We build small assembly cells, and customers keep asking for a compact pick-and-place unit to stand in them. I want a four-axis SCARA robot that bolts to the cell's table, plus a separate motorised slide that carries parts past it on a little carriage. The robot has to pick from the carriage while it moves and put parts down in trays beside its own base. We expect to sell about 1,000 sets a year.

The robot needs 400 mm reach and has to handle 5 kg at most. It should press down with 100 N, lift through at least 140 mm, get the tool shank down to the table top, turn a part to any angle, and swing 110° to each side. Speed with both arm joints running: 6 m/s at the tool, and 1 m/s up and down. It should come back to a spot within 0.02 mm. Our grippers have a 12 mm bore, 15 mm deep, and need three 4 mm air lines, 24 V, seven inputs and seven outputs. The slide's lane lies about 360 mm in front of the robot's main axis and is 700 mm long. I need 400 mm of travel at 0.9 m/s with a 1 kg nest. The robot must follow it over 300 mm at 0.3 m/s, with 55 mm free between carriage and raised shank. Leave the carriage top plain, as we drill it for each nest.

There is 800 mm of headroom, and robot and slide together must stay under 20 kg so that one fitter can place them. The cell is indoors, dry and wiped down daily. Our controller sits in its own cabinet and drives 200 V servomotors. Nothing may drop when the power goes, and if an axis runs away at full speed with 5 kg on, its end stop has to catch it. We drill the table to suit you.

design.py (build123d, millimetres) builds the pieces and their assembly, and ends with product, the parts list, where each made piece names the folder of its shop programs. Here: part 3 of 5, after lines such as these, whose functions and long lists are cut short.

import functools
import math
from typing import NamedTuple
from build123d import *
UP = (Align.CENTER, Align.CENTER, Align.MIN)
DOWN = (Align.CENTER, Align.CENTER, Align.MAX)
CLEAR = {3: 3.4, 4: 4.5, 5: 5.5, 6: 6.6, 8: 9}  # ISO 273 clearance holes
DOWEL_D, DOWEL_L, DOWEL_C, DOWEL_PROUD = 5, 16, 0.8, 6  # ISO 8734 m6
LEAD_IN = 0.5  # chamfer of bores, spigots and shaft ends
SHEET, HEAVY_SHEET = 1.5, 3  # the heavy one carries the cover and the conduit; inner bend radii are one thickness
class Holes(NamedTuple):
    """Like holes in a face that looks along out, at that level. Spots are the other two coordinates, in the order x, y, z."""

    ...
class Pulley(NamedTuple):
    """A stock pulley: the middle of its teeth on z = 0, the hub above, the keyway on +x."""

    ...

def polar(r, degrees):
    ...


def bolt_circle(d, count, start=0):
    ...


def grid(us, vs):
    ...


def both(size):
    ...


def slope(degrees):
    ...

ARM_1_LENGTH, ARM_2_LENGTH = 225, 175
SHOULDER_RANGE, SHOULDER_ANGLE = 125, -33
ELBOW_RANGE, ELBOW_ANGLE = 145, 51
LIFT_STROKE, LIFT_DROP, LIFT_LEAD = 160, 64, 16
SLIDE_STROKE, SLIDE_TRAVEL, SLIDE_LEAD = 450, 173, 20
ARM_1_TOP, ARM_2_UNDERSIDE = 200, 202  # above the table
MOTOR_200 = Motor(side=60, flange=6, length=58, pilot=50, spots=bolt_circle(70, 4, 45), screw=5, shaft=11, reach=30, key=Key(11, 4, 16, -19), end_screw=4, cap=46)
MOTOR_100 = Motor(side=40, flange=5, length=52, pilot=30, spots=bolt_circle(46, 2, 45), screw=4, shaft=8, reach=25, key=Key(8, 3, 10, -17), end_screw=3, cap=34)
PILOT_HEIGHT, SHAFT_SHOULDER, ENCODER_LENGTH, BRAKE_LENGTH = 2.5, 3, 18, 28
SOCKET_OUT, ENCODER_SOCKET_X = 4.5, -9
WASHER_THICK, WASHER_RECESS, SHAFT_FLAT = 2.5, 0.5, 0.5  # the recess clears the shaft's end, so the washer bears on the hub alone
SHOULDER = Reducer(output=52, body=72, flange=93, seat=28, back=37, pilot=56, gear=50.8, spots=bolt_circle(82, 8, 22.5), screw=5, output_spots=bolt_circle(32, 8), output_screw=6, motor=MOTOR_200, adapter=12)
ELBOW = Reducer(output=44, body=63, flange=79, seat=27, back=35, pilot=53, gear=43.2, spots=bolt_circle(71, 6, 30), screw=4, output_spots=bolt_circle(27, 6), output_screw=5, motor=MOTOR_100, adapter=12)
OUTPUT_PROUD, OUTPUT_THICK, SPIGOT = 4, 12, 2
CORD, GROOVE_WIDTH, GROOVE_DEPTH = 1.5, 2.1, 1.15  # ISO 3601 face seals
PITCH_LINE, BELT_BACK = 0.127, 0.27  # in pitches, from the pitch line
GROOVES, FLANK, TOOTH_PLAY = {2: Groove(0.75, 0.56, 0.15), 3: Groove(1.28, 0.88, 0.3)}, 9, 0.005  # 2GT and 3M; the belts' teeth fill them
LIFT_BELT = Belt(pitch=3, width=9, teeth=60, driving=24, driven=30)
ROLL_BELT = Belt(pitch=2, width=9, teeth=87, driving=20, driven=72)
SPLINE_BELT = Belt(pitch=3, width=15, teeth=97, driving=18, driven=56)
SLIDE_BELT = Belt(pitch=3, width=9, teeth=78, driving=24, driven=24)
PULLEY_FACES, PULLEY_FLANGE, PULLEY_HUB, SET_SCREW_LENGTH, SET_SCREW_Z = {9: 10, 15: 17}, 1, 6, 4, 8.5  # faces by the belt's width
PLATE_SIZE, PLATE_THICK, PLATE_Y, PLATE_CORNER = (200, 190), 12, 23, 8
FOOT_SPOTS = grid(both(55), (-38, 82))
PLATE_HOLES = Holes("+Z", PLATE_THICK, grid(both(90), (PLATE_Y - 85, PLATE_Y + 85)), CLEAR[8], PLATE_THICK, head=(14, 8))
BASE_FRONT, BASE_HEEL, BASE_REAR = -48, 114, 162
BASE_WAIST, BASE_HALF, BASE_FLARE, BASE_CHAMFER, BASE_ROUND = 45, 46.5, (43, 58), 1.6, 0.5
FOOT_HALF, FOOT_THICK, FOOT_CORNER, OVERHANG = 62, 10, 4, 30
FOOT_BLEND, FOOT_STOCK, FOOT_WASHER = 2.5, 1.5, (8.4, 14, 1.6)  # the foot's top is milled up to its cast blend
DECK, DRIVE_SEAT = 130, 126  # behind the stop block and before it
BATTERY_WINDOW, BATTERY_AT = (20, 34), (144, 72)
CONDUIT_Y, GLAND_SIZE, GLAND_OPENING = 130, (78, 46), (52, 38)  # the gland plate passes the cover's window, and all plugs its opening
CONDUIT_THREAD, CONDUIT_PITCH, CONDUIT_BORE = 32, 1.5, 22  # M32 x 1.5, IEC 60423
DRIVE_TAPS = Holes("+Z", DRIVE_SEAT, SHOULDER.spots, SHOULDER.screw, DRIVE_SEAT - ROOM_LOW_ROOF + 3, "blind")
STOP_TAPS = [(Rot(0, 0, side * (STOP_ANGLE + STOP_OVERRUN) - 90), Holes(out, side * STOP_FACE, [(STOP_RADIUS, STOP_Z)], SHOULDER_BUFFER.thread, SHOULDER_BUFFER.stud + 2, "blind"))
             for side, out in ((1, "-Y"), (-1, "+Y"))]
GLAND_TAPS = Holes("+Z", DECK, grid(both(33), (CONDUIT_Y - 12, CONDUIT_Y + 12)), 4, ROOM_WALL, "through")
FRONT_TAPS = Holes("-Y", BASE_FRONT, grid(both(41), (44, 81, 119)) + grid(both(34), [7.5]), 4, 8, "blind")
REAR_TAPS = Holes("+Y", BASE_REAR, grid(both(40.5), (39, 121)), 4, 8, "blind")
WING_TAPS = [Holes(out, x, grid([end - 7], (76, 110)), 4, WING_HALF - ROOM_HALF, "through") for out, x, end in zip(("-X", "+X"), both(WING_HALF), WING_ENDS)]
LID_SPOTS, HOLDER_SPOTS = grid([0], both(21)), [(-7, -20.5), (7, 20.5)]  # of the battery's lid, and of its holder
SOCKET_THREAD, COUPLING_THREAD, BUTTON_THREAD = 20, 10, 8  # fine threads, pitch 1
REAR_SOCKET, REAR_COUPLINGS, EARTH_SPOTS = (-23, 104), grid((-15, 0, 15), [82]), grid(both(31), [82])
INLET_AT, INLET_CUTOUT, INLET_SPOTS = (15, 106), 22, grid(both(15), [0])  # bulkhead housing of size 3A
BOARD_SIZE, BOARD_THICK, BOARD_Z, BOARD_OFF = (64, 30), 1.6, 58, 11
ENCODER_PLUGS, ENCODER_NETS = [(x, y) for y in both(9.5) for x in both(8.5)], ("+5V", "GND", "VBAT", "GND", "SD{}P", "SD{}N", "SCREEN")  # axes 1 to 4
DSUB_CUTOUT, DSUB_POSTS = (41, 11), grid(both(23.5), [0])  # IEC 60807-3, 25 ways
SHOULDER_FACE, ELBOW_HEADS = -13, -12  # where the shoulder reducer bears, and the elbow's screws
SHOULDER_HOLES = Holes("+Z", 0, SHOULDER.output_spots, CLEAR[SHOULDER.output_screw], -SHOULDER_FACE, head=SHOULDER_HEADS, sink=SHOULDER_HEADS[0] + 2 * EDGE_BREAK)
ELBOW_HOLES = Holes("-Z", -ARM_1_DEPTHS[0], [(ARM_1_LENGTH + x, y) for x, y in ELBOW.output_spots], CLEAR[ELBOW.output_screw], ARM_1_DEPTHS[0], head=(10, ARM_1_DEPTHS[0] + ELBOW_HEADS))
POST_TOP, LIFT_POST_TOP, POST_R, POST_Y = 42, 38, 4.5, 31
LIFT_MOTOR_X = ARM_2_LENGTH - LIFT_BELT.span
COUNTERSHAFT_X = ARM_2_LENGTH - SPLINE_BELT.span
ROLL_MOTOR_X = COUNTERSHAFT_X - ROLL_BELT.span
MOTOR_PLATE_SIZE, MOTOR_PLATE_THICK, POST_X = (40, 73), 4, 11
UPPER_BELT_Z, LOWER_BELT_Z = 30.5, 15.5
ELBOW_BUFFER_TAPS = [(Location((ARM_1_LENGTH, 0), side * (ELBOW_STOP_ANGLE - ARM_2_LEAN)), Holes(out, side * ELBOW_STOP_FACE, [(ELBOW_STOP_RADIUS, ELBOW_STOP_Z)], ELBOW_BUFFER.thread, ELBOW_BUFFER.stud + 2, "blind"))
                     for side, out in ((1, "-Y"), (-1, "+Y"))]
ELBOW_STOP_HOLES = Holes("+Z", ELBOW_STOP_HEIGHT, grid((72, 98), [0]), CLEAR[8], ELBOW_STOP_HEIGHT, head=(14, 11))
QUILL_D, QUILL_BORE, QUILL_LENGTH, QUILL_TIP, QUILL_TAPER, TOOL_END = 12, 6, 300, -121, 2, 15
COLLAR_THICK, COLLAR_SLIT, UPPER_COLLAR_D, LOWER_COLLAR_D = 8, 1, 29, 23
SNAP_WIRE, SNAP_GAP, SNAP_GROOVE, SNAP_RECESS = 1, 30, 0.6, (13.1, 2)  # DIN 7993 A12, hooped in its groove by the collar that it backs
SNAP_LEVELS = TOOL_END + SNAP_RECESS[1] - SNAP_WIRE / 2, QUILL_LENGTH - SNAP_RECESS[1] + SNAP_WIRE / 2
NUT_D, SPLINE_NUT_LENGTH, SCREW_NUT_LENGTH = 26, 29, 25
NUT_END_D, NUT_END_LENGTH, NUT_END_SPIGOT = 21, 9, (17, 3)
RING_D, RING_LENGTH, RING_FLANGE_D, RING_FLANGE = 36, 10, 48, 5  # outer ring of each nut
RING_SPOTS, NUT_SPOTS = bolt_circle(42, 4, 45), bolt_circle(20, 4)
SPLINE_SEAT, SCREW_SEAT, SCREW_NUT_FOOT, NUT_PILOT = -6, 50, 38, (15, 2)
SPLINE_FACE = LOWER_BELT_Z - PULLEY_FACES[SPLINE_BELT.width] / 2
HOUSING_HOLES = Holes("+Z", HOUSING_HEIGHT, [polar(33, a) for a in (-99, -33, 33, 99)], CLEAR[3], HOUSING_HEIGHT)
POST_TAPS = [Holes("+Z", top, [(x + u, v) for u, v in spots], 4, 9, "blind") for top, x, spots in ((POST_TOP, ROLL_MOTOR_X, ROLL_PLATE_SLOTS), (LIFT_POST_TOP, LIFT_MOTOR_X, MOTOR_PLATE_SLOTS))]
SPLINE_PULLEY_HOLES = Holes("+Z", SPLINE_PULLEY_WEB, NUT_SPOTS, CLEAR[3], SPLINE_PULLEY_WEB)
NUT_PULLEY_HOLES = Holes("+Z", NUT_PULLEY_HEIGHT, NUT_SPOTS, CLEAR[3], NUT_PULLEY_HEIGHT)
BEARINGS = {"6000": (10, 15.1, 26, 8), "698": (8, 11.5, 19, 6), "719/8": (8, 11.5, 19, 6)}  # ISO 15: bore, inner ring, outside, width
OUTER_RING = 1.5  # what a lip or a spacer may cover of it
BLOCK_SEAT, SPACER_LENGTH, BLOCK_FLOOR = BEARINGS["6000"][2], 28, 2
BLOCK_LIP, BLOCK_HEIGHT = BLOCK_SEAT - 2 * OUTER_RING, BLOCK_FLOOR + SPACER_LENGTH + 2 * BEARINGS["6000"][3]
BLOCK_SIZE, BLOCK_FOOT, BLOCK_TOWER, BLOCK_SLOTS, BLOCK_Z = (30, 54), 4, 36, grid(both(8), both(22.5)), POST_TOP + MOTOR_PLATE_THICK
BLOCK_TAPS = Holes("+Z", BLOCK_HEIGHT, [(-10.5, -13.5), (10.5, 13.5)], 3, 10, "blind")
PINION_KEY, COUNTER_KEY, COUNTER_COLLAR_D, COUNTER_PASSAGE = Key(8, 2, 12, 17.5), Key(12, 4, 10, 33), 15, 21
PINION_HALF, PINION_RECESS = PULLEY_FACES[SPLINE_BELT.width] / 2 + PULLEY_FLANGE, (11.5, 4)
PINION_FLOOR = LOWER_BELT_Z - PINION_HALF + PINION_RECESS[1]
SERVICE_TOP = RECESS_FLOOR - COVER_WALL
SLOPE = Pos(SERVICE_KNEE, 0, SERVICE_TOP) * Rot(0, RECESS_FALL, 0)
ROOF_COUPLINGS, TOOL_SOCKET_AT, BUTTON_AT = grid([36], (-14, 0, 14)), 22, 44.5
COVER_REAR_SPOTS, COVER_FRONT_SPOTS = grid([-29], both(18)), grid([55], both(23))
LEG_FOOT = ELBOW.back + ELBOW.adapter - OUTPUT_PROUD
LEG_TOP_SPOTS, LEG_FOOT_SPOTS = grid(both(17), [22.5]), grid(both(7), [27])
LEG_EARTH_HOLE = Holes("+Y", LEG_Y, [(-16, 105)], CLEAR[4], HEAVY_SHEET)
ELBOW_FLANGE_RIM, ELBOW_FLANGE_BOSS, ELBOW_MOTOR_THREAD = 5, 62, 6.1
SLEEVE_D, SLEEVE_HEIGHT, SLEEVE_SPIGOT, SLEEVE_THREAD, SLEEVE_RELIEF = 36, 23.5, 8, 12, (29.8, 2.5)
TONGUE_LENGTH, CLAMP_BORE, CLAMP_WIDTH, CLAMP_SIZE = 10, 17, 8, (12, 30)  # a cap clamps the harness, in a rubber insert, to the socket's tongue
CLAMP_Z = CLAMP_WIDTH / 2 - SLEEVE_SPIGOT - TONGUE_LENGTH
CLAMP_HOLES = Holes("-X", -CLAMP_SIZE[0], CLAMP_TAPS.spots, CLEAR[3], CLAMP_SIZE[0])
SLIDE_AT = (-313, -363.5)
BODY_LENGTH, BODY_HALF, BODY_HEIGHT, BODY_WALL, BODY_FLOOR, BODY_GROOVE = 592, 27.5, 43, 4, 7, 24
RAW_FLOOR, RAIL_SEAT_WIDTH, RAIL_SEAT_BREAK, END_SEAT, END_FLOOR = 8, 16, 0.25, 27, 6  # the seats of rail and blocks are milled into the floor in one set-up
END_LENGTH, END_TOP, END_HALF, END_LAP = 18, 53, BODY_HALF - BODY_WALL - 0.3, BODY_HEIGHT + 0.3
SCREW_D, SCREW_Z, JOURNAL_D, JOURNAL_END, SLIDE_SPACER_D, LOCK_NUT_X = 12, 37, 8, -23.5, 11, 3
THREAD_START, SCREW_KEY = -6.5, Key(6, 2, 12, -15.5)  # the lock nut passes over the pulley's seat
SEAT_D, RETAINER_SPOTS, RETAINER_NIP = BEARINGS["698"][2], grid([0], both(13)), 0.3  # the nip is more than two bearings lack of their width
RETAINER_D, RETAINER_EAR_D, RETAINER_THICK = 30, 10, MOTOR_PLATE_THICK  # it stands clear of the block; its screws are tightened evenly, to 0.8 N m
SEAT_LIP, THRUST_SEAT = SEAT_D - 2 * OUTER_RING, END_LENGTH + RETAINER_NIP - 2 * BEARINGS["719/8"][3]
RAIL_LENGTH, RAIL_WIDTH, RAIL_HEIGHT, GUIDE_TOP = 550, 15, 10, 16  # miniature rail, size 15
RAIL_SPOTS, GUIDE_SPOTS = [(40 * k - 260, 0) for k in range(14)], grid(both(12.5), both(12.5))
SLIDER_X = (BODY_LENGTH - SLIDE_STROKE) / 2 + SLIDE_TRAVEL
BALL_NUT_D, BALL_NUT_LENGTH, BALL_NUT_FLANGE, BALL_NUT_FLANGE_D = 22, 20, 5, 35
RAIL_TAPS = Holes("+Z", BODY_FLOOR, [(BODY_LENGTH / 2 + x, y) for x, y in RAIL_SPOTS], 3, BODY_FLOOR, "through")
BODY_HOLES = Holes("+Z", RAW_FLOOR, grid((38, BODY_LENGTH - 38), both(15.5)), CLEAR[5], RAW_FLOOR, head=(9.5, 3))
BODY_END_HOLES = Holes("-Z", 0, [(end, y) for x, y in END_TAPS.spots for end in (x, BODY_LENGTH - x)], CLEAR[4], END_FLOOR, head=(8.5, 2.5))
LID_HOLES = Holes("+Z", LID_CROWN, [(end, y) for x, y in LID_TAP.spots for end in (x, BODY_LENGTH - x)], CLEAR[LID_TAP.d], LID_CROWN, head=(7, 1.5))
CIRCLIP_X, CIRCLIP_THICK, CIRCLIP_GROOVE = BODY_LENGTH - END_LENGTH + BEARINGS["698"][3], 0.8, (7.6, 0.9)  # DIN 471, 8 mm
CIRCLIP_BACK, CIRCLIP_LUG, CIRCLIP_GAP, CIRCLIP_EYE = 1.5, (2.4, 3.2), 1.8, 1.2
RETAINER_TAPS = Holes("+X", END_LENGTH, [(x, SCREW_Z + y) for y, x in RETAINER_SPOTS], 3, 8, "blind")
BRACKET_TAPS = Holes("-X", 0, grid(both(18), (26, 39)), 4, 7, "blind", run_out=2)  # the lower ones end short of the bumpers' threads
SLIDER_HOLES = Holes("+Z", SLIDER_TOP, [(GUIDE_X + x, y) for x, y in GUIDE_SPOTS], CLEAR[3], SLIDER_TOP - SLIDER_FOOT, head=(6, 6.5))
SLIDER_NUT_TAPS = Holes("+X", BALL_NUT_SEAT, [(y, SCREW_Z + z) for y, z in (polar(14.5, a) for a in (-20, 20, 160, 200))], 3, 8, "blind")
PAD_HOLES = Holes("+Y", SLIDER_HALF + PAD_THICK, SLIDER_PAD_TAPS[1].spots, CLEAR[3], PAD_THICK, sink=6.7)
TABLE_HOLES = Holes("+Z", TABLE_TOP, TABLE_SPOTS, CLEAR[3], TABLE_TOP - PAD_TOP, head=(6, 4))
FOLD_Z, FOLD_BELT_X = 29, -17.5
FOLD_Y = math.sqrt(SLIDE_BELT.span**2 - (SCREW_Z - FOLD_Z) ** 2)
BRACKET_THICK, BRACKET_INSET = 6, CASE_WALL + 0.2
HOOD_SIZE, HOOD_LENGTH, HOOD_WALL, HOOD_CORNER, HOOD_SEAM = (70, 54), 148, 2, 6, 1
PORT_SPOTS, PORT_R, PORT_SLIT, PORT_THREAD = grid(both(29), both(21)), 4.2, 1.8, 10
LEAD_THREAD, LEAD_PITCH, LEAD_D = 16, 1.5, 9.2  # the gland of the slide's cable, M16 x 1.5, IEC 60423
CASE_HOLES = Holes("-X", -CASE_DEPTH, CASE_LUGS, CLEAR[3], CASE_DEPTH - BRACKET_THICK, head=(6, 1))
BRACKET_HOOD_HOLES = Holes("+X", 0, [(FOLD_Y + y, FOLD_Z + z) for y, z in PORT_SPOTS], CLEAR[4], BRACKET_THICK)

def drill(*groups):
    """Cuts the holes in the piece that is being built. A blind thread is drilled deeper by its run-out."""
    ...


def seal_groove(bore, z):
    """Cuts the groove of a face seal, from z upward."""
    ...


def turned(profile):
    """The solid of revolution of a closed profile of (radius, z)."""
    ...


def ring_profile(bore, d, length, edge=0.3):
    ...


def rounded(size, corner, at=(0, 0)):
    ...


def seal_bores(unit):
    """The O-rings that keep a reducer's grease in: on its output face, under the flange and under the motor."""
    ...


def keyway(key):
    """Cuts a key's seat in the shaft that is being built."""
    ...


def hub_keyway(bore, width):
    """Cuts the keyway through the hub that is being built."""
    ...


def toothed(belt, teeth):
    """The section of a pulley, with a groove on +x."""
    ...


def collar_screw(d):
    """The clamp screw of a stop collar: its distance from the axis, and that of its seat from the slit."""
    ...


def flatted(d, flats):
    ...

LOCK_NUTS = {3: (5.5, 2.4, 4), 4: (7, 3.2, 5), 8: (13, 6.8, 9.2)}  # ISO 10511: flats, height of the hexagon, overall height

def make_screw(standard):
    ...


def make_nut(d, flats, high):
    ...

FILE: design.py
def make_bearing(name):
    """The inner ring, and the outer one with its sunk shields."""
    bore, ring, d, width = BEARINGS[name]
    lip = d / 2 - OUTER_RING
    shields = [(lip, width - 0.3), (ring / 2 + 0.2, width - 0.3), (ring / 2 + 0.2, 0.3), (lip, 0.3)]
    return turned(ring_profile(bore, ring, width, 0.1)), turned(ring_profile(2 * lip, d, width) + shields)


def make_dowel_pin():
    with BuildPart() as pin:
        with Locations((0, 0, DOWEL_C)):
            Cylinder(DOWEL_D / 2, DOWEL_L - DOWEL_C, align=(Align.CENTER, Align.CENTER, Align.MIN))
        fillet(pin.edges().sort_by(Axis.Z)[-1], 0.08 * DOWEL_D)  # the end that is struck
        Cone(DOWEL_D / 2 - DOWEL_C * math.tan(math.radians(15)), DOWEL_D / 2, DOWEL_C, align=(Align.CENTER, Align.CENTER, Align.MIN))  # the lead
    return pin.part


def make_snap_ring():
    with BuildPart() as ring:
        Torus(QUILL_D / 2, SNAP_WIRE / 2, major_angle=360 - SNAP_GAP, align=None)
    return ring.part


def make_o_ring(bore):
    with BuildPart() as ring:
        Torus((bore + CORD) / 2, CORD / 2)
    return ring.part


def make_buffer(buffer):
    r = buffer.thread / 2
    return turned([(0, -buffer.stud), (r, -buffer.stud), (r, 0), *ring_profile(0, buffer.d, buffer.length)[1:]])


def make_base_washer():
    return turned(ring_profile(*FOOT_WASHER))


# ---------------------------------------------------------------- bought: motors


def motor_section(motor, scalloped):
    with BuildSketch() as section:
        RectangleRounded(motor.side, motor.side, 0.1 * motor.side)
        with Locations(*motor.spots):
            Circle(CLEAR[motor.screw] / 2, mode=Mode.SUBTRACT)
        if scalloped:
            with PolarLocations(math.hypot(*motor.spots[0]) + 5, 4, 45):
                SlotCenterToCenter(10, 2.1 * motor.screw, mode=Mode.SUBTRACT)
    return section.sketch


def motor_socket(y, top):
    """Adds a Micro-Fit socket that opens toward the motor's rear."""
    with Locations((0, y, top)):
        Box(11, 2 * SOCKET_OUT, 14, align=DOWN)
        Box(7.2, 7.2, 6, align=DOWN, mode=Mode.SUBTRACT)


def make_stator(motor):
    with BuildPart() as stator:
        extrude(motor_section(motor, False), motor.flange)
        extrude(motor_section(motor, True), motor.length)
        Cylinder(motor.pilot / 2 - 0.01, PILOT_HEIGHT, align=DOWN)
        Hole(motor.shaft / 2 + 1.05)
        with Locations((0, 0, motor.length / 2)):
            Cylinder(motor.side / 4 + 0.5, motor.length - 20, mode=Mode.SUBTRACT)
        motor_socket(motor.side / 2 + SOCKET_OUT, motor.length)
    return stator.part


def make_rotor(motor, brake=0, flats=False):
    r, magnets, tail = motor.shaft / 2, motor.side / 4, motor.length + brake + 8
    with BuildPart() as rotor:
        add(turned([(0, -motor.reach), (r - LEAD_IN, -motor.reach), (r, LEAD_IN - motor.reach), (r, -SHAFT_SHOULDER), (r + 1, -SHAFT_SHOULDER), (r + 1, 10.05), (magnets, 10.05),
                    (magnets, motor.length - 10.05), (r + 1, motor.length - 10.05), (r + 1, tail), (0, tail)]))
        if brake:  # the friction disc
            with Locations((0, 0, motor.length + 6)):
                Cylinder(14, 3)
        if flats:  # under the set screws of a pulley that is too small for a keyway
            with Locations((0, 0, -SHAFT_SHOULDER - 1)), PolarLocations(r, 2, 90, 180):
                Box(2 * SHAFT_FLAT, motor.shaft, motor.reach, align=DOWN, mode=Mode.SUBTRACT)
        else:
            keyway(motor.key)
        drill(Holes("-Z", -motor.reach, [(0, 0)], motor.end_screw, 10))
    return rotor.part


def make_encoder(motor):
    with BuildPart() as encoder:
        Cylinder(motor.cap / 2, ENCODER_LENGTH, align=UP)
        chamfer(encoder.edges().group_by(Axis.Z)[-1], 2)
        Cylinder(motor.shaft / 2 + 1.5, 9, align=UP, mode=Mode.SUBTRACT)
        with Locations((ENCODER_SOCKET_X, 0, ENCODER_LENGTH)):  # JST GH socket, 7 ways, latching
            Box(4.5, 10.3, 3.1, align=DOWN, mode=Mode.SUBTRACT)
    return encoder.part


def make_brake():
    with BuildPart() as brake:
        extrude(motor_section(MOTOR_100, True), BRAKE_LENGTH)
        Hole(MOTOR_100.shaft / 2 + 1.5)
        with Locations((0, 0, 6)):
            Cylinder(14.5, 3.2, mode=Mode.SUBTRACT)
        motor_socket(-MOTOR_100.side / 2 - SOCKET_OUT, BRAKE_LENGTH / 2)
    return brake.part


# ---------------------------------------------------------------- bought: strain wave units


def output_taps(unit):
    return Holes("-Z", 0, unit.output_spots, unit.output_screw, OUTPUT_THICK - 1)


def make_output(unit):
    r = unit.output / 2 - 0.01
    with BuildPart() as output:
        add(turned([(0, 0), (r - LEAD_IN, 0), (r, LEAD_IN), (r, 6), (r + 3, 9), (r, OUTPUT_THICK), (0, OUTPUT_THICK)]))
        seal_groove(seal_bores(unit)[0], 0)
        drill(output_taps(unit))
    return output.part


def make_output_bearing(unit):
    r, race, room = unit.body / 2 - 0.01, unit.output / 2 + 0.05, unit.gear / 2 + 1.5
    return turned([(race, OUTPUT_PROUD), (r - LEAD_IN, OUTPUT_PROUD), (r, OUTPUT_PROUD + LEAD_IN), (r, unit.seat), (room, unit.seat), (room, OUTPUT_THICK + 2), (race, OUTPUT_THICK + 2), (race, OUTPUT_THICK), (race + 3, 9), (race, 6)])

def make_circular_spline(unit):
    r, teeth, pilot = unit.flange / 2 - 0.02, unit.gear / 2 + 0.05, unit.pilot / 2 - 0.01
    with BuildPart() as spline:
        add(turned([(teeth, unit.seat), (r, unit.seat), (r, unit.back), (pilot, unit.back), (pilot, unit.back + SPIGOT), (teeth, unit.back + SPIGOT)]))
        seal_groove(seal_bores(unit)[1], unit.back - GROOVE_DEPTH)
        drill(Holes("+Z", unit.back, unit.spots, CLEAR[unit.screw], unit.back))
    return spline.part


def make_flexspline(unit):
    r, z, boss = unit.gear / 2, OUTPUT_THICK, 0.32 * unit.gear
    return turned([(6, z), (boss, z), (boss, z + 0.5), (r - 2, z + 0.5), (r, z + 2.5), (r, unit.back), (r - 0.8, unit.back), (r - 0.8, z + 2.9), (r - 2.4, z + 1.3), (boss, z + 1.3), (boss, z + 3), (6, z + 3)])


def make_wave_generator(unit):
    """In the motor's coordinates: the hub runs from the shaft's shoulder to its end."""
    motor, cam = unit.motor, unit.gear / 2 - 0.85
    r, hub, near, far = motor.shaft / 2, motor.shaft / 2 + 4.5, -unit.adapter - 0.5, -unit.adapter - 7
    with BuildPart() as generator:
        add(turned([(r, -SHAFT_SHOULDER), (hub, -SHAFT_SHOULDER), (hub, near), (cam - 4, near), (cam - 4, near - 1), (cam - 1.5, near - 1), (cam - 1.5, near), (cam, near), (cam, far), (hub, far), (hub, -motor.reach), (r, -motor.reach)]))
        hub_keyway(motor.shaft, motor.key.width)
    return generator.part


# ---------------------------------------------------------------- bought: ball screw spline, ball screw and rail


def ball_groove(d, lead, start, end):
    """Cuts a right-handed ball groove, which runs out past end, in the shaft that is being built."""
    path = Edge.make_helix(lead, lead, d / 2 + 0.3)
    with BuildPart() as turn:
        with BuildSketch(Plane.XZ):
            with Locations((d / 2 + 0.3, 0)):
                Circle(1.2)
        sweep(path=path, is_frenet=True)
    for k in range(math.ceil((end + 2 - start) / lead)):
        add(Pos(0, 0, start + k * lead) * Rot(0, 0, 60) * turn.part, mode=Mode.SUBTRACT, clean=False)


def make_quill():
    """The spline's tracks run out at the tip, whose taper leads into the spline nut."""
    first, r = TOOL_END + COLLAR_THICK + 2, QUILL_D / 2
    with BuildPart() as quill:
        add(turned([(QUILL_BORE / 2, 0), (r - QUILL_TAPER * slope(20), 0), (r, QUILL_TAPER), *ring_profile(QUILL_BORE, QUILL_D, QUILL_LENGTH, LEAD_IN)[3:]]))
        with Locations((0, QUILL_D / 2, TOOL_END / 2)):  # flat for the tool's set screw, and the roll's zero
            Box(QUILL_D, 2, 8, mode=Mode.SUBTRACT)
        with Locations(*((0, 0, z) for z in SNAP_LEVELS)):
            Torus((QUILL_D - SNAP_WIRE) / 2 + SNAP_GROOVE, SNAP_GROOVE, mode=Mode.SUBTRACT)
        with PolarLocations(r + 0.4, 2, 30):
            Cylinder(1, QUILL_LENGTH, align=UP, mode=Mode.SUBTRACT)
        ball_groove(QUILL_D, LIFT_LEAD, first + 6, QUILL_LENGTH)
    return quill.part


def make_rotary_nut(length, ring_at):
    r = NUT_D / 2 - 0.01
    rows = [point for z in (ring_at - 4, ring_at + 4) for point in ((r, z - 1.5), (r + 1.5, z), (r, z + 1.5))]
    with BuildPart() as nut:
        add(turned([(QUILL_D / 2 + 0.03, 0), (r - 0.3, 0), (r, 0.3), *rows, (r, length), (QUILL_D / 2 + 0.03, length)]))
        drill(Holes("-Z", 0, NUT_SPOTS, 3, 9), Holes("-Z", 0, [(0, 0)], *NUT_PILOT), Holes("+Z", length, [(0, 0)], *NUT_END_SPIGOT))
    return nut.part


def make_nut_bearing():
    r, middle = NUT_D / 2 + 0.05, (RING_FLANGE - RING_LENGTH) / 2
    rows = [point for z in (middle + 4, middle - 4) for point in ((r, z + 1.5), (r + 1.5, z), (r, z - 1.5))]
    seat_r = RING_D / 2 - 0.01
    with BuildPart() as ring:
        add(turned([(r, -RING_LENGTH), (seat_r - LEAD_IN, -RING_LENGTH), (seat_r, LEAD_IN - RING_LENGTH), (seat_r, 0), (RING_FLANGE_D / 2, 0), (RING_FLANGE_D / 2, RING_FLANGE), (r, RING_FLANGE), *rows]))
        drill(Holes("+Z", RING_FLANGE, RING_SPOTS, CLEAR[3], RING_FLANGE))
    return ring.part


def make_nut_end():
    """Wiper and urethane buffer in one, pressed into the end of a nut; a collar meets it 3 mm past the stroke."""
    bore, r, depth = QUILL_D / 2 + 0.2, NUT_END_SPIGOT[0] / 2 + 0.03, NUT_END_SPIGOT[1]
    return turned([(bore, -depth), (r, -depth), (r, 0), *ring_profile(2 * bore, NUT_END_D, NUT_END_LENGTH, 1)[1:]])


def make_ball_screw():
    """Along z, which is the slide's x."""
    r, journal, shoulder, near, far = SCREW_D / 2, JOURNAL_D / 2, SLIDE_SPACER_D / 2, END_LENGTH + RETAINER_NIP, BODY_LENGTH - END_LENGTH
    pulley, groove, lip, end = SCREW_KEY.shaft / 2, CIRCLIP_GROOVE[0] / 2, CIRCLIP_X + CIRCLIP_GROOVE[1], CIRCLIP_X + 3
    with BuildPart() as screw:
        add(turned([(0, JOURNAL_END), (pulley - LEAD_IN, JOURNAL_END), (pulley, JOURNAL_END + LEAD_IN), (pulley, THREAD_START), (journal - LEAD_IN, THREAD_START), (journal, THREAD_START + LEAD_IN),
                    (journal, near), (shoulder, near), (shoulder, near + 4), (r, near + 4), (r, far - 4), (shoulder, far - 4), (shoulder, far), (journal, far),
                    (journal, CIRCLIP_X), (groove, CIRCLIP_X), (groove, lip), (journal, lip), (journal, end - LEAD_IN), (journal - LEAD_IN, end), (0, end)]))
        keyway(SCREW_KEY)
        ball_groove(SCREW_D, SLIDE_LEAD, END_LENGTH + 8, far)
    return screw.part


def make_circlip():
    r, (wide, high) = CIRCLIP_GROOVE[0] / 2, CIRCLIP_LUG
    with BuildPart() as clip:
        with BuildSketch():
            Rectangle(CIRCLIP_GAP + 2 * wide, 2 * (r + high), align=(Align.CENTER, Align.MAX))
            Circle(r + high, mode=Mode.INTERSECT)
            with Locations((0, 0.2 * CIRCLIP_BACK)):
                Circle(r + 0.8 * CIRCLIP_BACK)
            Circle(r, mode=Mode.SUBTRACT)
            Rectangle(CIRCLIP_GAP, 2 * (r + high), align=(Align.CENTER, Align.MAX), mode=Mode.SUBTRACT)
            with Locations(*grid(both((CIRCLIP_GAP + wide) / 2), [-r - high / 2])):
                Circle(CIRCLIP_EYE / 2, mode=Mode.SUBTRACT)
        extrude(amount=CIRCLIP_THICK)
    return clip.part


def make_ball_nut():
    with BuildPart() as nut:
        Cylinder(BALL_NUT_D / 2 - 0.01, BALL_NUT_LENGTH, align=DOWN)
        extrude(flatted(BALL_NUT_FLANGE_D, BALL_NUT_D), BALL_NUT_FLANGE)
        Hole(SCREW_D / 2 + 0.03)
        drill(Holes("+Z", BALL_NUT_FLANGE, [(y, z - SCREW_Z) for y, z in SLIDER_NUT_TAPS.spots], CLEAR[3], BALL_NUT_FLANGE))
    return nut.part


def rail_section(play):
    w, waist, h = RAIL_WIDTH / 2 + play, RAIL_WIDTH / 2 - 1.2 + play, RAIL_HEIGHT
    half = [(w, 0), (w, 0.45 * h), (waist, 0.58 * h), (waist, 0.68 * h), (w, 0.8 * h), (w, h + play)]
    with BuildSketch(Plane.YZ) as section:
        Polygon(*half, *((-y, z) for y, z in half[::-1]), align=None)
    return section.sketch


def make_rail():
    with BuildPart() as rail:
        extrude(rail_section(0), RAIL_LENGTH / 2, both=True)
        drill(Holes("+Z", RAIL_HEIGHT, RAIL_SPOTS, 3.5, RAIL_HEIGHT, head=(6, 4.5)))
    return rail.part


def make_guide_block():
    with BuildPart() as block:
        with Locations((0, 0, 4)):
            Box(43.4, 32, GUIDE_TOP - 4, align=UP)
            Box(58.8, 31, GUIDE_TOP - 4.6, align=UP)
        extrude(rail_section(0.04), 30, both=True, mode=Mode.SUBTRACT)
        drill(Holes("+Z", GUIDE_TOP, GUIDE_SPOTS, 3, 4.5))
    return block.part


# ---------------------------------------------------------------- bought: sockets, fittings and battery

FITTING_LENGTH, CONDUIT_NUT_HEIGHT, COUPLING_BACK, SOCKET_BACK, BUTTON_BACK = 30, 3.5, 12, 10, 10
CONDUIT_D, CONDUIT_FLATS = 30, 36
INSERT_BORE, INSERT_FLANGE = 13.5, (20.5, 1.5)  # as squeezed
CABLE_GLAND_FLATS, CABLE_GLAND_HEX, CABLE_GLAND_HEIGHT, CABLE_GLAND_SPIGOT, CABLE_GLAND_NUT = 19, 5.5, 23, 7, (22, 5)
CABLE_SEAL = 13.2, 14


def make_conduit_fitting():
    thread, bore, mouth = CONDUIT_THREAD / 2, CONDUIT_BORE / 2, CONDUIT_D / 2
    with BuildPart() as fitting:
        add(turned([(bore, -9), (thread, -9), (thread, 0), (16.5, 0), (16.5, FITTING_LENGTH - 6), (17.5, FITTING_LENGTH - 6), (17.5, FITTING_LENGTH), (mouth, FITTING_LENGTH), (mouth, 8), (bore, 8)]))
        add(make_nut(CONDUIT_D, CONDUIT_FLATS, 7))
        with Locations((0, 0, 9)), PolarLocations(16.5, 12):  # grip ribs
            Box(1.8, 2, FITTING_LENGTH - 14, align=UP)
    return fitting.part


def make_clamp_insert():
    bore, waist, flange, z = INSERT_BORE / 2, CLAMP_BORE / 2 + 0.2, INSERT_FLANGE[0] / 2, CLAMP_WIDTH / 2
    half = [(waist, z), (flange, z), (flange, z + INSERT_FLANGE[1]), (bore + 1, z + INSERT_FLANGE[1]), (bore, z)]
    return turned(half + [(r, -z) for r, z in half[::-1]])


def make_air_coupling():
    r = COUPLING_THREAD / 2
    with BuildPart() as coupling:
        add(turned([(2.05, -COUPLING_BACK), (r - 0.5, -COUPLING_BACK), (r, 2 - COUPLING_BACK), (r, 0), (4.5, 0), (4.5, 11), (5.8, 11), (5.8, 13), (4.8, 13), (4.8, 24), (4, 24.5), (2.05, 24.5), (2.05, 11), (1.25, 10), (1.25, 1), (2.05, 0)]))
        add(make_nut(8, 12, 8))
    return coupling.part


SOCKET_PINS, SOCKET_FLOOR = [(0, 0), *bolt_circle(6.4, 6), *bolt_circle(12.6, 12)], 12


def make_circular_socket():
    r = SOCKET_THREAD / 2
    with BuildPart() as socket:
        add(turned([(0, -SOCKET_BACK), (r - 1.5, -SOCKET_BACK), (r - 1.5, -7), (r, -7), (r, 0), (13.5, 0), (13.5, 4), (11.5, 5), (11.5, 19), (10, 19), (10, SOCKET_FLOOR), (0, SOCKET_FLOOR)]))
        drill(Holes("+Z", SOCKET_FLOOR, SOCKET_PINS, 1.2, 4))
    return socket.part


INLET_FLANGE, INLET_SIDE, INLET_HEIGHT, INLET_FLOOR, INLET_BACK = 3, 26, 24, 10, 8
INLET_PINS, INLET_EARTH = [(x, y) for y in (-7.5, -2.5, 2.5, 7.5) for x in (-7.5, -2.5, 2.5)], (7.5, 0)  # a row for each motor


def make_power_inlet():
    """It has pins, so the controller's live plug is shrouded; the earth pin leads."""
    with BuildPart() as inlet:
        extrude(rounded((40, 28), 4), INLET_FLANGE)
        extrude(rounded((INLET_SIDE - 2, INLET_SIDE), 3), INLET_HEIGHT)
        extrude(rounded((INLET_CUTOUT - 1, INLET_CUTOUT - 1), 2), -INLET_BACK)
        with Locations((0, 0, INLET_HEIGHT - 8)):  # pegs for the hood's lever
            Cylinder(2, INLET_SIDE + 6, rotation=(90, 0, 0))
        extrude(Plane.XY.offset(INLET_FLOOR) * rounded((INLET_CUTOUT - 1, INLET_CUTOUT - 1), 2), INLET_HEIGHT, mode=Mode.SUBTRACT)
        for spots, length in ((INLET_PINS, 7), ([INLET_EARTH], 10)):
            with Locations((0, 0, INLET_FLOOR)), Locations(*spots):
                Cylinder(0.8, length, align=UP)
        drill(Holes("+Z", INLET_FLANGE, INLET_SPOTS, CLEAR[3], INLET_FLANGE))
    return inlet.part


def make_socket_cap():
    return turned([(11.2, 10), (15, 10), (15.3, 20), (16.5, 20), (16.5, 21.5), (16, 22), (0, 22), (0, 19), (11.2, 19)])


def make_button_body():
    r = BUTTON_THREAD / 2
    return turned([(0, -BUTTON_BACK), (r, -BUTTON_BACK), (r, 0), (5.5, 0), (5.5, 4), (5, 4.5), (2, 4.5), (2, 0), (2.8, 0), (2.8, -2), (0, -2)])


def make_button_cap():
    return turned([(0, -2), (2.8, -2), (2.8, 0), (2, 0), (2, 5.3), (5, 5.3), (5, 8), (4, 9), (0, 9.5)])


def make_dsub_socket():
    """Its flange bears on z = 0, and the board on its two posts."""
    with BuildPart() as socket:
        extrude(rounded((53, 12.5), 1), -1)
        extrude(rounded((41, 10.5), 1), -BOARD_OFF)
        with Locations(*DSUB_POSTS):
            Cylinder(2.75, BOARD_OFF, align=DOWN)
        with BuildSketch() as shell:
            Trapezoid(39, 8, 80)
            fillet(shell.vertices(), 2)
        extrude(amount=6)
        drill(Holes("+Z", 0, DSUB_POSTS, 3, BOARD_OFF), Holes("+Z", 6, [((k - 12) * 1.385, 1.42 if k % 2 else -1.42) for k in range(25)], 1, 4))
    return socket.part


JACK_HEIGHT, JACK_STUD, JACK_THREAD = 4.8, 6, 3.8


def make_jack_post():
    with BuildPart() as post:
        add(make_nut(3, 5, JACK_HEIGHT))
        with Locations((0, 0, -JACK_STUD)):
            Cylinder(1.5, JACK_STUD + JACK_HEIGHT - JACK_THREAD, align=UP)
    return post.part


HOLDER_SIZE, HOLDER_DEPTH, HOLDER_FLANGE, HOLDER_TOP, CELL_SIZE, CELL_Z = (24, 50), 10, 3, 8, (14.5, 25), -1.25  # IEC half-AA cell
HOLDER_LID_HOLES = Holes("+Z", HOLDER_TOP, LID_SPOTS, CLEAR[3], HOLDER_TOP)
HOLDER_HOLES = Holes("+Z", HOLDER_FLANGE, HOLDER_SPOTS, CLEAR[3], HOLDER_FLANGE, sink=6.7)


def make_cell():
    with BuildPart() as cell:
        with Locations((0, 0, CELL_Z)):
            Cylinder(CELL_SIZE[0] / 2, CELL_SIZE[1], rotation=(90, 0, 0))
    return cell.part


def make_battery_box(lid):
    with BuildPart() as box:
        if lid:
            extrude(Plane.XY.offset(HOLDER_FLANGE) * rounded(HOLDER_SIZE, 4), HOLDER_TOP - HOLDER_FLANGE)
            fillet(box.edges().group_by(Axis.Z)[-1], 1)
        else:
            extrude(rounded(HOLDER_SIZE, 4), HOLDER_FLANGE)
            drill(HOLDER_HOLES)
            extrude(rounded([size - 2 for size in BATTERY_WINDOW], 3), -HOLDER_DEPTH)
        with Locations((0, 0, CELL_Z)):
            Box(CELL_SIZE[0] + 0.2, CELL_SIZE[1], CELL_SIZE[0], mode=Mode.SUBTRACT)
        drill(HOLDER_LID_HOLES)
    return box.part


def make_cable_gland():
    """Body and dome nut, screwed down on the seal."""
    r, bore, seal, dome, top = LEAD_THREAD / 2, LEAD_D / 2 + 0.8, CABLE_SEAL[0] / 2, CABLE_GLAND_FLATS / 2 - 0.4, CABLE_GLAND_HEIGHT
    low, high = CABLE_GLAND_HEX, CABLE_GLAND_HEX + CABLE_SEAL[1]
    with BuildPart() as gland:
        add(turned([(bore, -CABLE_GLAND_SPIGOT), (r, -CABLE_GLAND_SPIGOT), (r, low + 1), (dome, low + 1), (dome, top), (bore, top), (bore, high), (seal, high), (seal, low), (bore, low)]))
        fillet(gland.edges().group_by(Axis.Z)[-1].sort_by(SortBy.RADIUS)[-1], 3)
        add(make_nut(LEAD_THREAD - 1, CABLE_GLAND_FLATS, low))
        with Locations((0, 0, low + 1)):
            add(make_nut(LEAD_THREAD - 1, CABLE_GLAND_FLATS, 8))
    return gland.part


def make_cable_seal():
    """As the dome nut squeezes it into the cable's jacket."""
    return turned(ring_profile(LEAD_D - 0.6, *CABLE_SEAL))


# ---------------------------------------------------------------- places

FLIP = Rot(0, 180, 0)


def lifted(z, turn=0):
    return Location((0, 0, z), turn)


BASE = lifted(PLATE_THICK)
REAR = BASE * Plane.XZ.offset(-BASE_REAR - SHEET).location  # outer face of the connector panel; z points inward
BOARD = REAR * Pos(0, BOARD_Z, SHEET + BOARD_OFF)
BATTERY = BASE * Plane((-BASE_HALF, *BATTERY_AT), x_dir=(0, -1, 0), z_dir=(-1, 0, 0)).location
ARM_1 = lifted(ARM_1_TOP, SHOULDER_ANGLE - 90)
ARM_2 = ARM_1 * Pos(ARM_1_LENGTH, 0) * lifted(ARM_2_UNDERSIDE - ARM_1_TOP, ELBOW_ANGLE)
SHOULDER_OUTPUT, SHOULDER_UNIT = ARM_1 * lifted(SHOULDER_FACE) * FLIP, lifted(ARM_1_TOP + SHOULDER_FACE) * FLIP
SHOULDER_MOTOR = SHOULDER_UNIT * lifted(SHOULDER.back + SHOULDER.adapter)
ELBOW_OUTPUT, ELBOW_UNIT = ARM_1 * Pos(ARM_1_LENGTH, 0, -SPIGOT), ARM_2 * lifted(-OUTPUT_PROUD)
ELBOW_MOTOR = ELBOW_UNIT * lifted(ELBOW.back + ELBOW.adapter, 90)
ROLL_PLATE, LIFT_PLATE, BLOCK = (ARM_2 * Pos(x, 0, z) for x, z in ((ROLL_MOTOR_X, POST_TOP), (LIFT_MOTOR_X, LIFT_POST_TOP), (COUNTERSHAFT_X, BLOCK_Z)))
ROLL_MOTOR, LIFT_MOTOR = ROLL_PLATE * lifted(MOTOR_PLATE_THICK), LIFT_PLATE * lifted(MOTOR_PLATE_THICK)
LIFT_LOOP, ROLL_LOOP, SPLINE_LOOP = ARM_2 * Pos(LIFT_MOTOR_X, 0, UPPER_BELT_Z), ARM_2 * Pos(ROLL_MOTOR_X, 0, UPPER_BELT_Z), ARM_2 * Pos(COUNTERSHAFT_X, 0, LOWER_BELT_Z)
ROLL_ROTOR, LIFT_ROTOR, COUNTERSHAFT = ROLL_MOTOR * lifted(0, ROLL_BELT.phases[0]), LIFT_MOTOR * lifted(0, LIFT_BELT.phases[0]), BLOCK * lifted(-BLOCK_Z, SPLINE_BELT.phases[0])
NOSE = ARM_2 * Pos(ARM_2_LENGTH, 0)
SPLINE_NUT, SCREW_NUT = NOSE * lifted(SPLINE_FACE, SPLINE_BELT.phases[1]) * FLIP, NOSE * lifted(SCREW_NUT_FOOT, LIFT_BELT.phases[1])
QUILL = NOSE * lifted(QUILL_TIP)
LOWER_COLLAR, UPPER_COLLAR = QUILL * lifted(TOOL_END + COLLAR_THICK, 190) * FLIP, QUILL * lifted(QUILL_LENGTH - COLLAR_THICK, 125)
SERVICE = ARM_2 * lifted(SERVICE_TOP)
LEGS = [ARM_2 * lifted(0, turn) for turn in (0, 180)]
GLAND = BASE * lifted(DECK)
SLEEVES = [SERVICE, GLAND * Pos(0, CONDUIT_Y, HEAVY_SHEET)]
CLAMPS = [sleeve * lifted(CLAMP_Z) for sleeve in SLEEVES]
FITTINGS = [sleeve * lifted(SLEEVE_HEIGHT) for sleeve in SLEEVES[::-1]]
COUPLINGS = [SERVICE * Pos(*spot) for spot in ROOF_COUPLINGS] + [REAR * Pos(*spot) * FLIP * lifted(0, 90) for spot in REAR_COUPLINGS]
SOCKETS, INLET = [ARM_2 * SLOPE * Pos(TOOL_SOCKET_AT, 0), REAR * Pos(*REAR_SOCKET) * FLIP], REAR * Pos(*INLET_AT) * FLIP
BUTTON = ARM_2 * SLOPE * Pos(BUTTON_AT, 0)
EARTH_STUDS = [leg * LEG_EARTH_HOLE.places()[0] for leg in LEGS] + [REAR * Pos(*spot) * FLIP for spot in EARTH_SPOTS]
COUNTER_BEARINGS = [BLOCK * lifted(z) for z in (BLOCK_FLOOR, BLOCK_HEIGHT - BEARINGS["6000"][3])]

SLIDE = Pos(*SLIDE_AT)
FAR_END, CARRIAGE = SLIDE * Pos(BODY_LENGTH, 0) * lifted(0, 180), SLIDE * Pos(SLIDER_X, 0)
PADS = [CARRIAGE * lifted(0, turn) for turn in (0, 180)]
SPINDLE = SLIDE * Pos(0, 0, SCREW_Z) * Plane.YZ.location  # z runs along the ball screw
HOOD = SLIDE * Pos(0, FOLD_Y, FOLD_Z)
SLIDE_MOTOR, HOOD_END = HOOD * Plane.YZ.location * lifted(0, -90), HOOD * Plane.YZ.offset(HOOD_LENGTH).location
CABLE_GLAND = HOOD_END * FLIP  # its dome lies inside the hood, so a pull draws its hexagon against the plate
SLIDE_LOOP = HOOD * Plane((FOLD_BELT_X, 0, 0), x_dir=(0, -FOLD_Y, SCREW_Z - FOLD_Z), z_dir=(1, 0, 0)).location
SLIDE_ROTOR, BALL_SCREW = (SLIDE_LOOP * Pos(x, 0) * lifted(-FOLD_BELT_X, phase + 135) for x, phase in zip((0, SLIDE_BELT.span), SLIDE_BELT.phases))
THRUST_BEARINGS, FAR_BEARING = [SPINDLE * lifted(THRUST_SEAT + x) for x in (0, BEARINGS["719/8"][3])], SPINDLE * lifted(BODY_LENGTH - END_LENGTH)

HUB_DOWN = Rot(180, 0, 0)
PULLEYS = {
    "Lift motor pulley": Pulley(LIFT_BELT, LIFT_BELT.driving, MOTOR_100.shaft, MOTOR_100.key.width, True, 7.5, LIFT_LOOP * lifted(0, LIFT_BELT.phases[0]) * HUB_DOWN),
    "Roll motor pulley": Pulley(ROLL_BELT, ROLL_BELT.driving, MOTOR_100.shaft, 0, True, PULLEY_HUB, ROLL_LOOP * lifted(0, ROLL_BELT.phases[0])),
    "Countershaft pulley": Pulley(ROLL_BELT, ROLL_BELT.driven, COUNTER_KEY.shaft, COUNTER_KEY.width, False, PULLEY_HUB, COUNTERSHAFT * lifted(UPPER_BELT_Z), ahead=ROLL_BELT.phases[1] - SPLINE_BELT.phases[0]),
    "Slide motor pulley": Pulley(SLIDE_BELT, SLIDE_BELT.driving, MOTOR_100.shaft, MOTOR_100.key.width, True, PULLEY_HUB, SLIDE_ROTOR * lifted(FOLD_BELT_X)),
    "Slide screw pulley": Pulley(SLIDE_BELT, SLIDE_BELT.driven, SCREW_KEY.shaft, SCREW_KEY.width, False, PULLEY_HUB, BALL_SCREW * lifted(FOLD_BELT_X)),
    "Pinion": Pulley(SPLINE_BELT, SPLINE_BELT.driving, PINION_KEY.shaft, PINION_KEY.width, True, 0, COUNTERSHAFT * lifted(LOWER_BELT_Z), "steel"),
}


def set_screw_holes(stock):
    """The set screws hold a hub along its shaft; the key or the flats drive it."""
    r = stock.bore / 2 + SET_SCREW_LENGTH
    return [Holes(out, level, [(0, SET_SCREW_Z)], 3, SET_SCREW_LENGTH + 1) for out, level in (("-X", -r), ("+Y", r)) if stock.hub]


def make_stock_pulley(stock):
    face, section = PULLEY_FACES[stock.belt.width], toothed(stock.belt, stock.teeth)
    with BuildPart() as pulley:
        extrude(lifted(-face / 2, stock.ahead) * section, face)
        if stock.flanged:
            with Locations(*((0, 0, z) for z in both((face + PULLEY_FLANGE) / 2))):
                Cylinder(round(stock.belt.tip(stock.teeth)) + 2, PULLEY_FLANGE)
        if stock.hub:
            with Locations((0, 0, face / 2)):
                Cylinder(stock.bore / 2 + SET_SCREW_LENGTH, stock.hub + stock.flanged * PULLEY_FLANGE, align=UP)
        else:  # for the washer and end screw
            drill(Holes("-Z", -PINION_HALF, [(0, 0)], *PINION_RECESS))
        Hole(stock.bore / 2)
        if stock.key:
            hub_keyway(stock.bore, stock.key)
        drill(*set_screw_holes(stock))
    return pulley.part


def make_belt(belt):
    land, tooth = -PITCH_LINE * belt.pitch, GROOVES[belt.pitch].outline(play=TOOTH_PLAY)
    r1, r2 = (belt.radius(teeth) + BELT_BACK * belt.pitch for teeth in (belt.driving, belt.driven))
    (x1, y1), (x2, y2) = (polar(r, 90 + math.degrees(belt.lean)) for r in (r1, r2))
    with BuildPart() as loop:
        with BuildSketch():
            with BuildLine():
                ThreePointArc((x1, y1), (-r1, 0), (x1, -y1))
                Line((x1, -y1), (belt.span + x2, -y2))
                ThreePointArc((belt.span + x2, -y2), (belt.span + r2, 0), (belt.span + x2, y2))
                Line((belt.span + x2, y2), (x1, y1))
            make_face()
            teeth = [[belt.point((k + 0.5) * belt.pitch, land + out, onward) for out, onward in tooth] for k in range(belt.teeth)]
            make_face([edge for a, b in zip(teeth, teeth[1:] + teeth[:1])
                       for edge in (Edge.make_line(*a[:2]), Edge.make_three_point_arc(*a[1:4]), Edge.make_line(*a[3:]), Edge.make_line(a[4], b[0]))], mode=Mode.SUBTRACT)
        extrude(amount=belt.width / 2, both=True)
    return loop.part


def on(frame, places):
    return [frame * place for place in places]


def over(frame, spots, z):
    return [frame * Pos(x, y, z) for x, y in spots]


def behind(places, heavy, turn=0):
    """Where the nuts of panel fittings bear; so many of them, the first, sit in heavy sheet."""
    return [place * lifted(-HEAVY_SHEET if k < heavy else -SHEET, turn) * FLIP for k, place in enumerate(places)]


def shaft_end(frame, motor):
    return frame * lifted(-motor.reach) * FLIP


ELBOW_BUFFERS = [ARM_1 * turn * taps.places()[0] for turn, taps in ELBOW_BUFFER_TAPS]
EARTH_NUTS = behind(EARTH_STUDS, 2) + behind([EARTH_STUDS[3] * lifted(-LOCK_NUTS[4][2])], 0)  # the inlet's lug keeps a nut of its own
SHOULDER_BUFFERS = [BASE * turn * taps.places()[0] for turn, taps in STOP_TAPS]
SHAFT_ENDS = [shaft_end(ELBOW_MOTOR, MOTOR_100), COUNTERSHAFT * lifted(PINION_FLOOR) * FLIP, shaft_end(LIFT_MOTOR, MOTOR_100)]
LARGE_SHAFT_ENDS = [shaft_end(SHOULDER_MOTOR, MOTOR_200), BLOCK * lifted(BLOCK_HEIGHT)]

# Screws: standard, and where each head bears. Those with heads are class 10.9; all but those of covers, panels and earth studs go in with medium threadlocker.
SCREWS = {
    "Plate screw": (f"ISO4762 M8x{PLATE_THICK - PLATE_HOLES.head[1]}", PLATE_HOLES.seats()),  # M8 x 16 into the table, drawn down to its face
    "Base screw": ("ISO4762 M8x22", over(BASE, FOOT_SPOTS, FOOT_THICK + FOOT_WASHER[2])),
    "Front panel screw": ("ISO7380 M4x8", on(BASE, FRONT_TAPS.places(SHEET))),
    "Wing screw": ("ISO7380 M4x8", [place for taps in WING_TAPS for place in on(BASE, taps.places(SHEET))]),
    "Connector panel screw": ("ISO7380 M4x8", on(BASE, REAR_TAPS.places(SHEET))),
    "Earth screw": ("ISO7380 M4x10", EARTH_STUDS[:3]),
    "Main earth screw": ("ISO7380 M4x16", EARTH_STUDS[3:]),
    "Inlet screw": ("ISO4762 M3x10", over(INLET, INLET_SPOTS, INLET_FLANGE)),
    "Gland plate screw": ("ISO4762 M4x10", on(BASE, GLAND_TAPS.places(HEAVY_SHEET))),
    "Board screw": ("ISO7380 M3x6", over(BOARD, DSUB_POSTS, BOARD_THICK)),
    "Battery holder screw": ("ISO10642 M3x8", on(BATTERY, HOLDER_HOLES.seats())),
    "Battery lid screw": ("ISO7380 M3x14", on(BATTERY, HOLDER_LID_HOLES.seats())),
    "Shoulder motor screw": ("ISO4762 M5x16", over(SHOULDER_MOTOR, MOTOR_200.spots, MOTOR_200.flange)),
    "Shoulder end screw": ("ISO7380 M4x10", [place * lifted(WASHER_THICK) for place in LARGE_SHAFT_ENDS]),
    "Shoulder reducer screw": ("ISO4762 M5x30", on(BASE, DRIVE_TAPS.places(SHOULDER.adapter + SHOULDER.back - SHOULDER.seat))),
    "Shoulder output screw": ("ISO4762 M6x16", on(ARM_1, SHOULDER_HOLES.seats())),
    "Stop screw": ("ISO4762 M8x25", on(ARM_1, ELBOW_STOP_HOLES.seats())),
    "Elbow output screw": ("ISO4762 M5x20", on(ARM_1, ELBOW_HOLES.seats())),

    "Elbow reducer screw": ("ISO4762 M4x20", over(ELBOW_UNIT, ELBOW.spots, ELBOW.back + ELBOW_FLANGE_RIM)),
    "Elbow motor screw": ("ISO4762 M4x10", over(ELBOW_MOTOR, MOTOR_100.spots, MOTOR_100.flange)),
    "End screw": ("ISO7380 M3x8", [place * lifted(WASHER_THICK) for place in SHAFT_ENDS]),
    "Motor screw": ("ISO4762 M4x10", [place for motor in (ROLL_MOTOR, LIFT_MOTOR, SLIDE_MOTOR) for place in over(motor, MOTOR_100.spots, MOTOR_100.flange)]),
    "Tensioning screw": ("ISO4762 M4x12", [place for taps in POST_TAPS for place in on(ARM_2, taps.places(MOTOR_PLATE_THICK))]),
    "Housing screw": ("ISO4762 M4x8", over(BLOCK, BLOCK_SLOTS, BLOCK_FOOT)),
    "Retainer screw": ("ISO7380 M3x10", on(BLOCK, BLOCK_TAPS.places(SHEET)) + on(SLIDE, RETAINER_TAPS.places(RETAINER_NIP + RETAINER_THICK))),
    "Nut bearing screw": ("ISO4762 M3x12", over(NOSE, RING_SPOTS, SPLINE_SEAT + RING_FLANGE) + over(NOSE, RING_SPOTS, SCREW_SEAT + RING_FLANGE)),
    "Nut housing screw": ("ISO4762 M3x25", over(NOSE, HOUSING_HOLES.spots, SCREW_SEAT)),
    "Spline pulley screw": ("ISO4762 M3x10", on(SPLINE_NUT * FLIP, SPLINE_PULLEY_HOLES.seats())),
    "Nut pulley screw": ("ISO4762 M3x20", on(SCREW_NUT * FLIP, NUT_PULLEY_HOLES.seats())),
    "Collar screw": ("ISO4762 M3x10", [place * Pos(*collar_screw(d), COLLAR_THICK / 2) * Rot(-90, 0, 0) for place, d in ((LOWER_COLLAR, LOWER_COLLAR_D), (UPPER_COLLAR, UPPER_COLLAR_D))]),
    "Leg screw": ("ISO4762 M3x8", [place for leg in LEGS for place in over(leg, LEG_FOOT_SPOTS, LEG_FOOT + HEAVY_SHEET)]),
    "Service panel screw": ("ISO7380 M3x6", [place for leg in LEGS for place in over(leg, LEG_TOP_SPOTS, SERVICE_TOP)]),
    "Clamp screw": ("ISO4762 M3x20", [place for sleeve in SLEEVES for place in on(sleeve, CLAMP_HOLES.seats())]),
    "Cover screw": ("shoulder M3x4", over(SERVICE, COVER_REAR_SPOTS, 0) + over(ARM_2 * SLOPE, COVER_FRONT_SPOTS, 0)),  # they seat on the steel, and leave the plastic unloaded
    "Slide foot screw": (f"ISO4762 M5x{RAW_FLOOR - BODY_HOLES.head[1]}", on(SLIDE, BODY_HOLES.seats())),  # M5 x 12 into the table, drawn down to its face
    "Rail screw": ("ISO4762 M3x12", on(SLIDE, RAIL_TAPS.places(RAIL_HEIGHT - 4.5))),
    "Block screw": ("ISO7380 M4x12", on(SLIDE, BODY_END_HOLES.seats())),
    "Slider screw": ("ISO4762 M3x25", on(CARRIAGE, SLIDER_HOLES.seats())),
    "Ball nut screw": ("ISO7380 M3x12", on(CARRIAGE, SLIDER_NUT_TAPS.places(BALL_NUT_FLANGE))),
    "Pad screw": ("ISO10642 M3x12", [place for pad in PADS for place in on(pad, PAD_HOLES.seats())]),
    "Table screw": ("ISO4762 M3x25", on(CARRIAGE, TABLE_HOLES.seats())),
    "Slide cover screw": ("ISO7380 M3x6", on(SLIDE * lifted(END_TOP), LID_HOLES.seats())),
    "Bracket screw": ("ISO4762 M4x12", on(SLIDE, BRACKET_TAPS.places(BRACKET_THICK))),
    "Hood screw": ("ISO4762 M4x14", [place * FLIP for place in on(SLIDE, BRACKET_HOOD_HOLES.places(-BRACKET_THICK))]),
    "End plate screw": ("ISO7380 M4x10", over(HOOD_END, PORT_SPOTS, SHEET)),
    "Belt case screw": ("ISO4762 M3x25", on(SLIDE, CASE_HOLES.seats())),
    "Set screw": ("ISO4026 M3x4", [stock.place * holes.places(0 if stock.key else -SHAFT_FLAT)[0] for stock in PULLEYS.values() for holes in set_screw_holes(stock)]),
}


def screws(name):
    standard, places = SCREWS[name]
    return placed(places, make_screw(standard))


def placed(places, piece):
    return [place * piece for place in places]


def pulley(name):
    return PULLEYS[name].place * make_stock_pulley(PULLEYS[name])


def point(frame, x=0, y=0, z=0):
    return [round(v, 4) for v in (frame * Pos(x, y, z)).position]


def way(frame, x=0, y=0, z=1):
    return [round(v, 6) + 0.0 for v in (frame * Pos(x, y, z)).position - frame.position]


def tracking(travel, lift, roll=0):
    """Joint values that keep the quill over the slide's table, when that has moved by travel."""
    x, y = NOSE.position.X + travel, NOSE.position.Y
    elbow = math.acos((x * x + y * y - ARM_1_LENGTH**2 - ARM_2_LENGTH**2) / (2 * ARM_1_LENGTH * ARM_2_LENGTH))
    shoulder = math.atan2(x, -y) - math.atan2(ARM_2_LENGTH * math.sin(elbow), ARM_1_LENGTH + ARM_2_LENGTH * math.cos(elbow))
    return {"slide": travel, "shoulder": math.degrees(shoulder) - SHOULDER_ANGLE, "elbow": math.degrees(elbow) - ELBOW_ANGLE, "lift": lift, "roll": roll}


SHOW = [
    *({"move": tracking(travel, 0), "seconds": 0.35, "steady": True} for travel in (55, 110, 165, 220)),
    {"move": tracking(235, 60), "seconds": 0.4},
    {"move": {"slide": 270, "shoulder": 95, "elbow": 40, "lift": 60, "roll": 180}, "seconds": 0.9},
    {"move": {"slide": 100, "lift": -70}, "seconds": 0.6},
    {"move": {"slide": -165, "lift": 60}, "seconds": 0.6},
    {"move": tracking(-90, 60), "seconds": 1.1},
    {"move": tracking(-60, 0), "seconds": 0.5},
    {"move": tracking(0, 0), "seconds": 0.5},
]

# ---------------------------------------------------------------- wiring
# The controller stands in a cabinet of its own, with the mains fuses, the servo amplifiers, the brake relay and the stop circuit, which cuts the amplifiers' supply and drops the brake.
# Rails, all from the controller: 200 V three-phase from one amplifier for each motor; 24 V 0.3 A for the brake; 24 V 2 A for the tool; 5 V 0.3 A for the encoders.
# With the controller off, the 3.6 V cell keeps the encoders' turn count.
#   Shoulder motor, 1.6 A (4.9 A peak): amplifier 1, power inlet pins 1 to 3
#   Elbow, lift and roll motors, 0.9 A (2.8 A peak): amplifiers 2 to 4, power inlet pins 4 to 12, a plug pair in the base, the conduit
#   Encoders 1 to 4: serial inputs, D-sub, encoder board J1 to J4, screened cables; the board bonds the screens to its panel
#   Lift brake: the controller's relay, D-sub, encoder board J7; the release button feeds it from +24V. No 24 V line passes the power inlet
#   Tool: 18 screened lines from the rear socket, by a plug pair in the base, to the roof socket, and three air hoses
#   Slide motor and encoder: amplifier 5, by one round hybrid cable, which the hood's gland grips
#   Earth: 1.5 mm2 from the inlet's leading pin straight to its stud, and unbroken from a stud in the base to one in arm 2; beside it 0.75 mm2 with the phases
#   to each motor and to a second stud in arm 2, so two conductors cross the joints; the slide is earthed through its motor's flange
# The arm's harness is made on the bench with the roof panel, and its ends in the base are plugs and one earth lug. It lies loose in the conduit, and fills less than half of it.

PHASES, EARTH = [("U", "red"), ("V", "white"), ("W", "black")], "green-yellow"
ENCODER_COLOURS = ["red", "black", "orange", "brown", "blue", "violet", "grey"]
SLIDE_CORES = [*((net, f"motor5.{pin}", "0.75 mm2 600 V", colour, 0.9) for pin, (net, colour) in enumerate([*((f"{name}5", colour) for name, colour in PHASES), ("PE", EARTH)], 1)),
               *((net.format(5), f"encoder5.{pin}", "0.08 mm2", colour, 0.1) for pin, (net, colour) in enumerate(zip(ENCODER_NETS, ENCODER_COLOURS), 1))]
TOOL_NETS = ["TOOL_24V", "TOOL_24V_B", "TOOL_0V", "TOOL_0V_B", *(f"{kind}{k}" for kind in ("IN", "OUT") for k in range(1, 8)), "TOOL_SCREEN"]
TOOL_LINES = [(name, str(pin), 1 if pin < 5 else 0.1) for pin, name in enumerate(TOOL_NETS, 1)]


def end(copy, by, frame, **more):
    return {"on": copy, "by": by, "at": point(frame), "out": way(frame), "row": way(frame, 0, 1, 0), **more}


def hold(frame, **more):
    return {"at": point(frame), "along": way(frame), **more}


def power_plug(copy, frame, motor=MOTOR_100):
    return end(copy, "Micro-Fit 2x2", frame * Pos(0, motor.side / 2 + SOCKET_OUT, motor.length), keyed="axis number on a marker sleeve")


def encoder_plug(copy, frame, length):
    return end(copy, "JST GH 7", frame * Pos(ENCODER_SOCKET_X, 0, length + ENCODER_LENGTH), keyed="axis number on a marker sleeve")


def board_plug(number):
    return {"board": "Encoder board-1", "ref": f"J{number}", "keyed": "axis number on a marker sleeve"}


def contacts(copy, by, back, spots):
    return end(copy, by, back * FLIP, pins={str(n): point(back, *spot) for n, spot in enumerate(spots, 1)})


def solder_cups(k):
    return contacts(f"Circular socket-{k}", "solder", SOCKETS[k - 1] * lifted(-SOCKET_BACK), SOCKET_PINS)


def inline(by, frame, mate):
    return {"by": by, "at": point(frame), "out": way(frame), "row": way(frame, 0, 1, 0), "mates": mate}


def earth_ring(k, up):
    """The lug under that earth nut."""
    seat = EARTH_NUTS[k - 1]
    return {"on": f"Earth screw-{k}" if k < 4 else "Main earth screw-1", "by": "ring M4", "at": point(seat), "out": [0, 0, up], "row": way(seat)}


def encoder_cable(axis):
    cores = [[name.format(axis), str(pin), str(pin), colour, 0.1] for pin, (name, colour) in enumerate(zip(ENCODER_NETS, ENCODER_COLOURS), 1)]
    return {"kind": "3x2x0.08 screened twisted pair robot cable", "d": 3.5, "from": f"board{axis}", "to": f"encoder{axis}", "cores": cores}


def phase_wires(axis, start, first, finish, last, size="AWG24", amps=0.9):
    """A motor's three phases, from the pins after first to those after last."""
    return [[f"{name}{axis}", f"{start}.{first + pin}", f"{finish}.{last + pin}", f"{size} flex PTFE {colour} 600 V", amps] for pin, (name, colour) in enumerate(PHASES, 1)]


def earth_wires(mm2, start, *pins):
    return [["PE", start, pin, f"{mm2} mm2 flex PTFE {EARTH} 600 V", 0] for pin in pins]
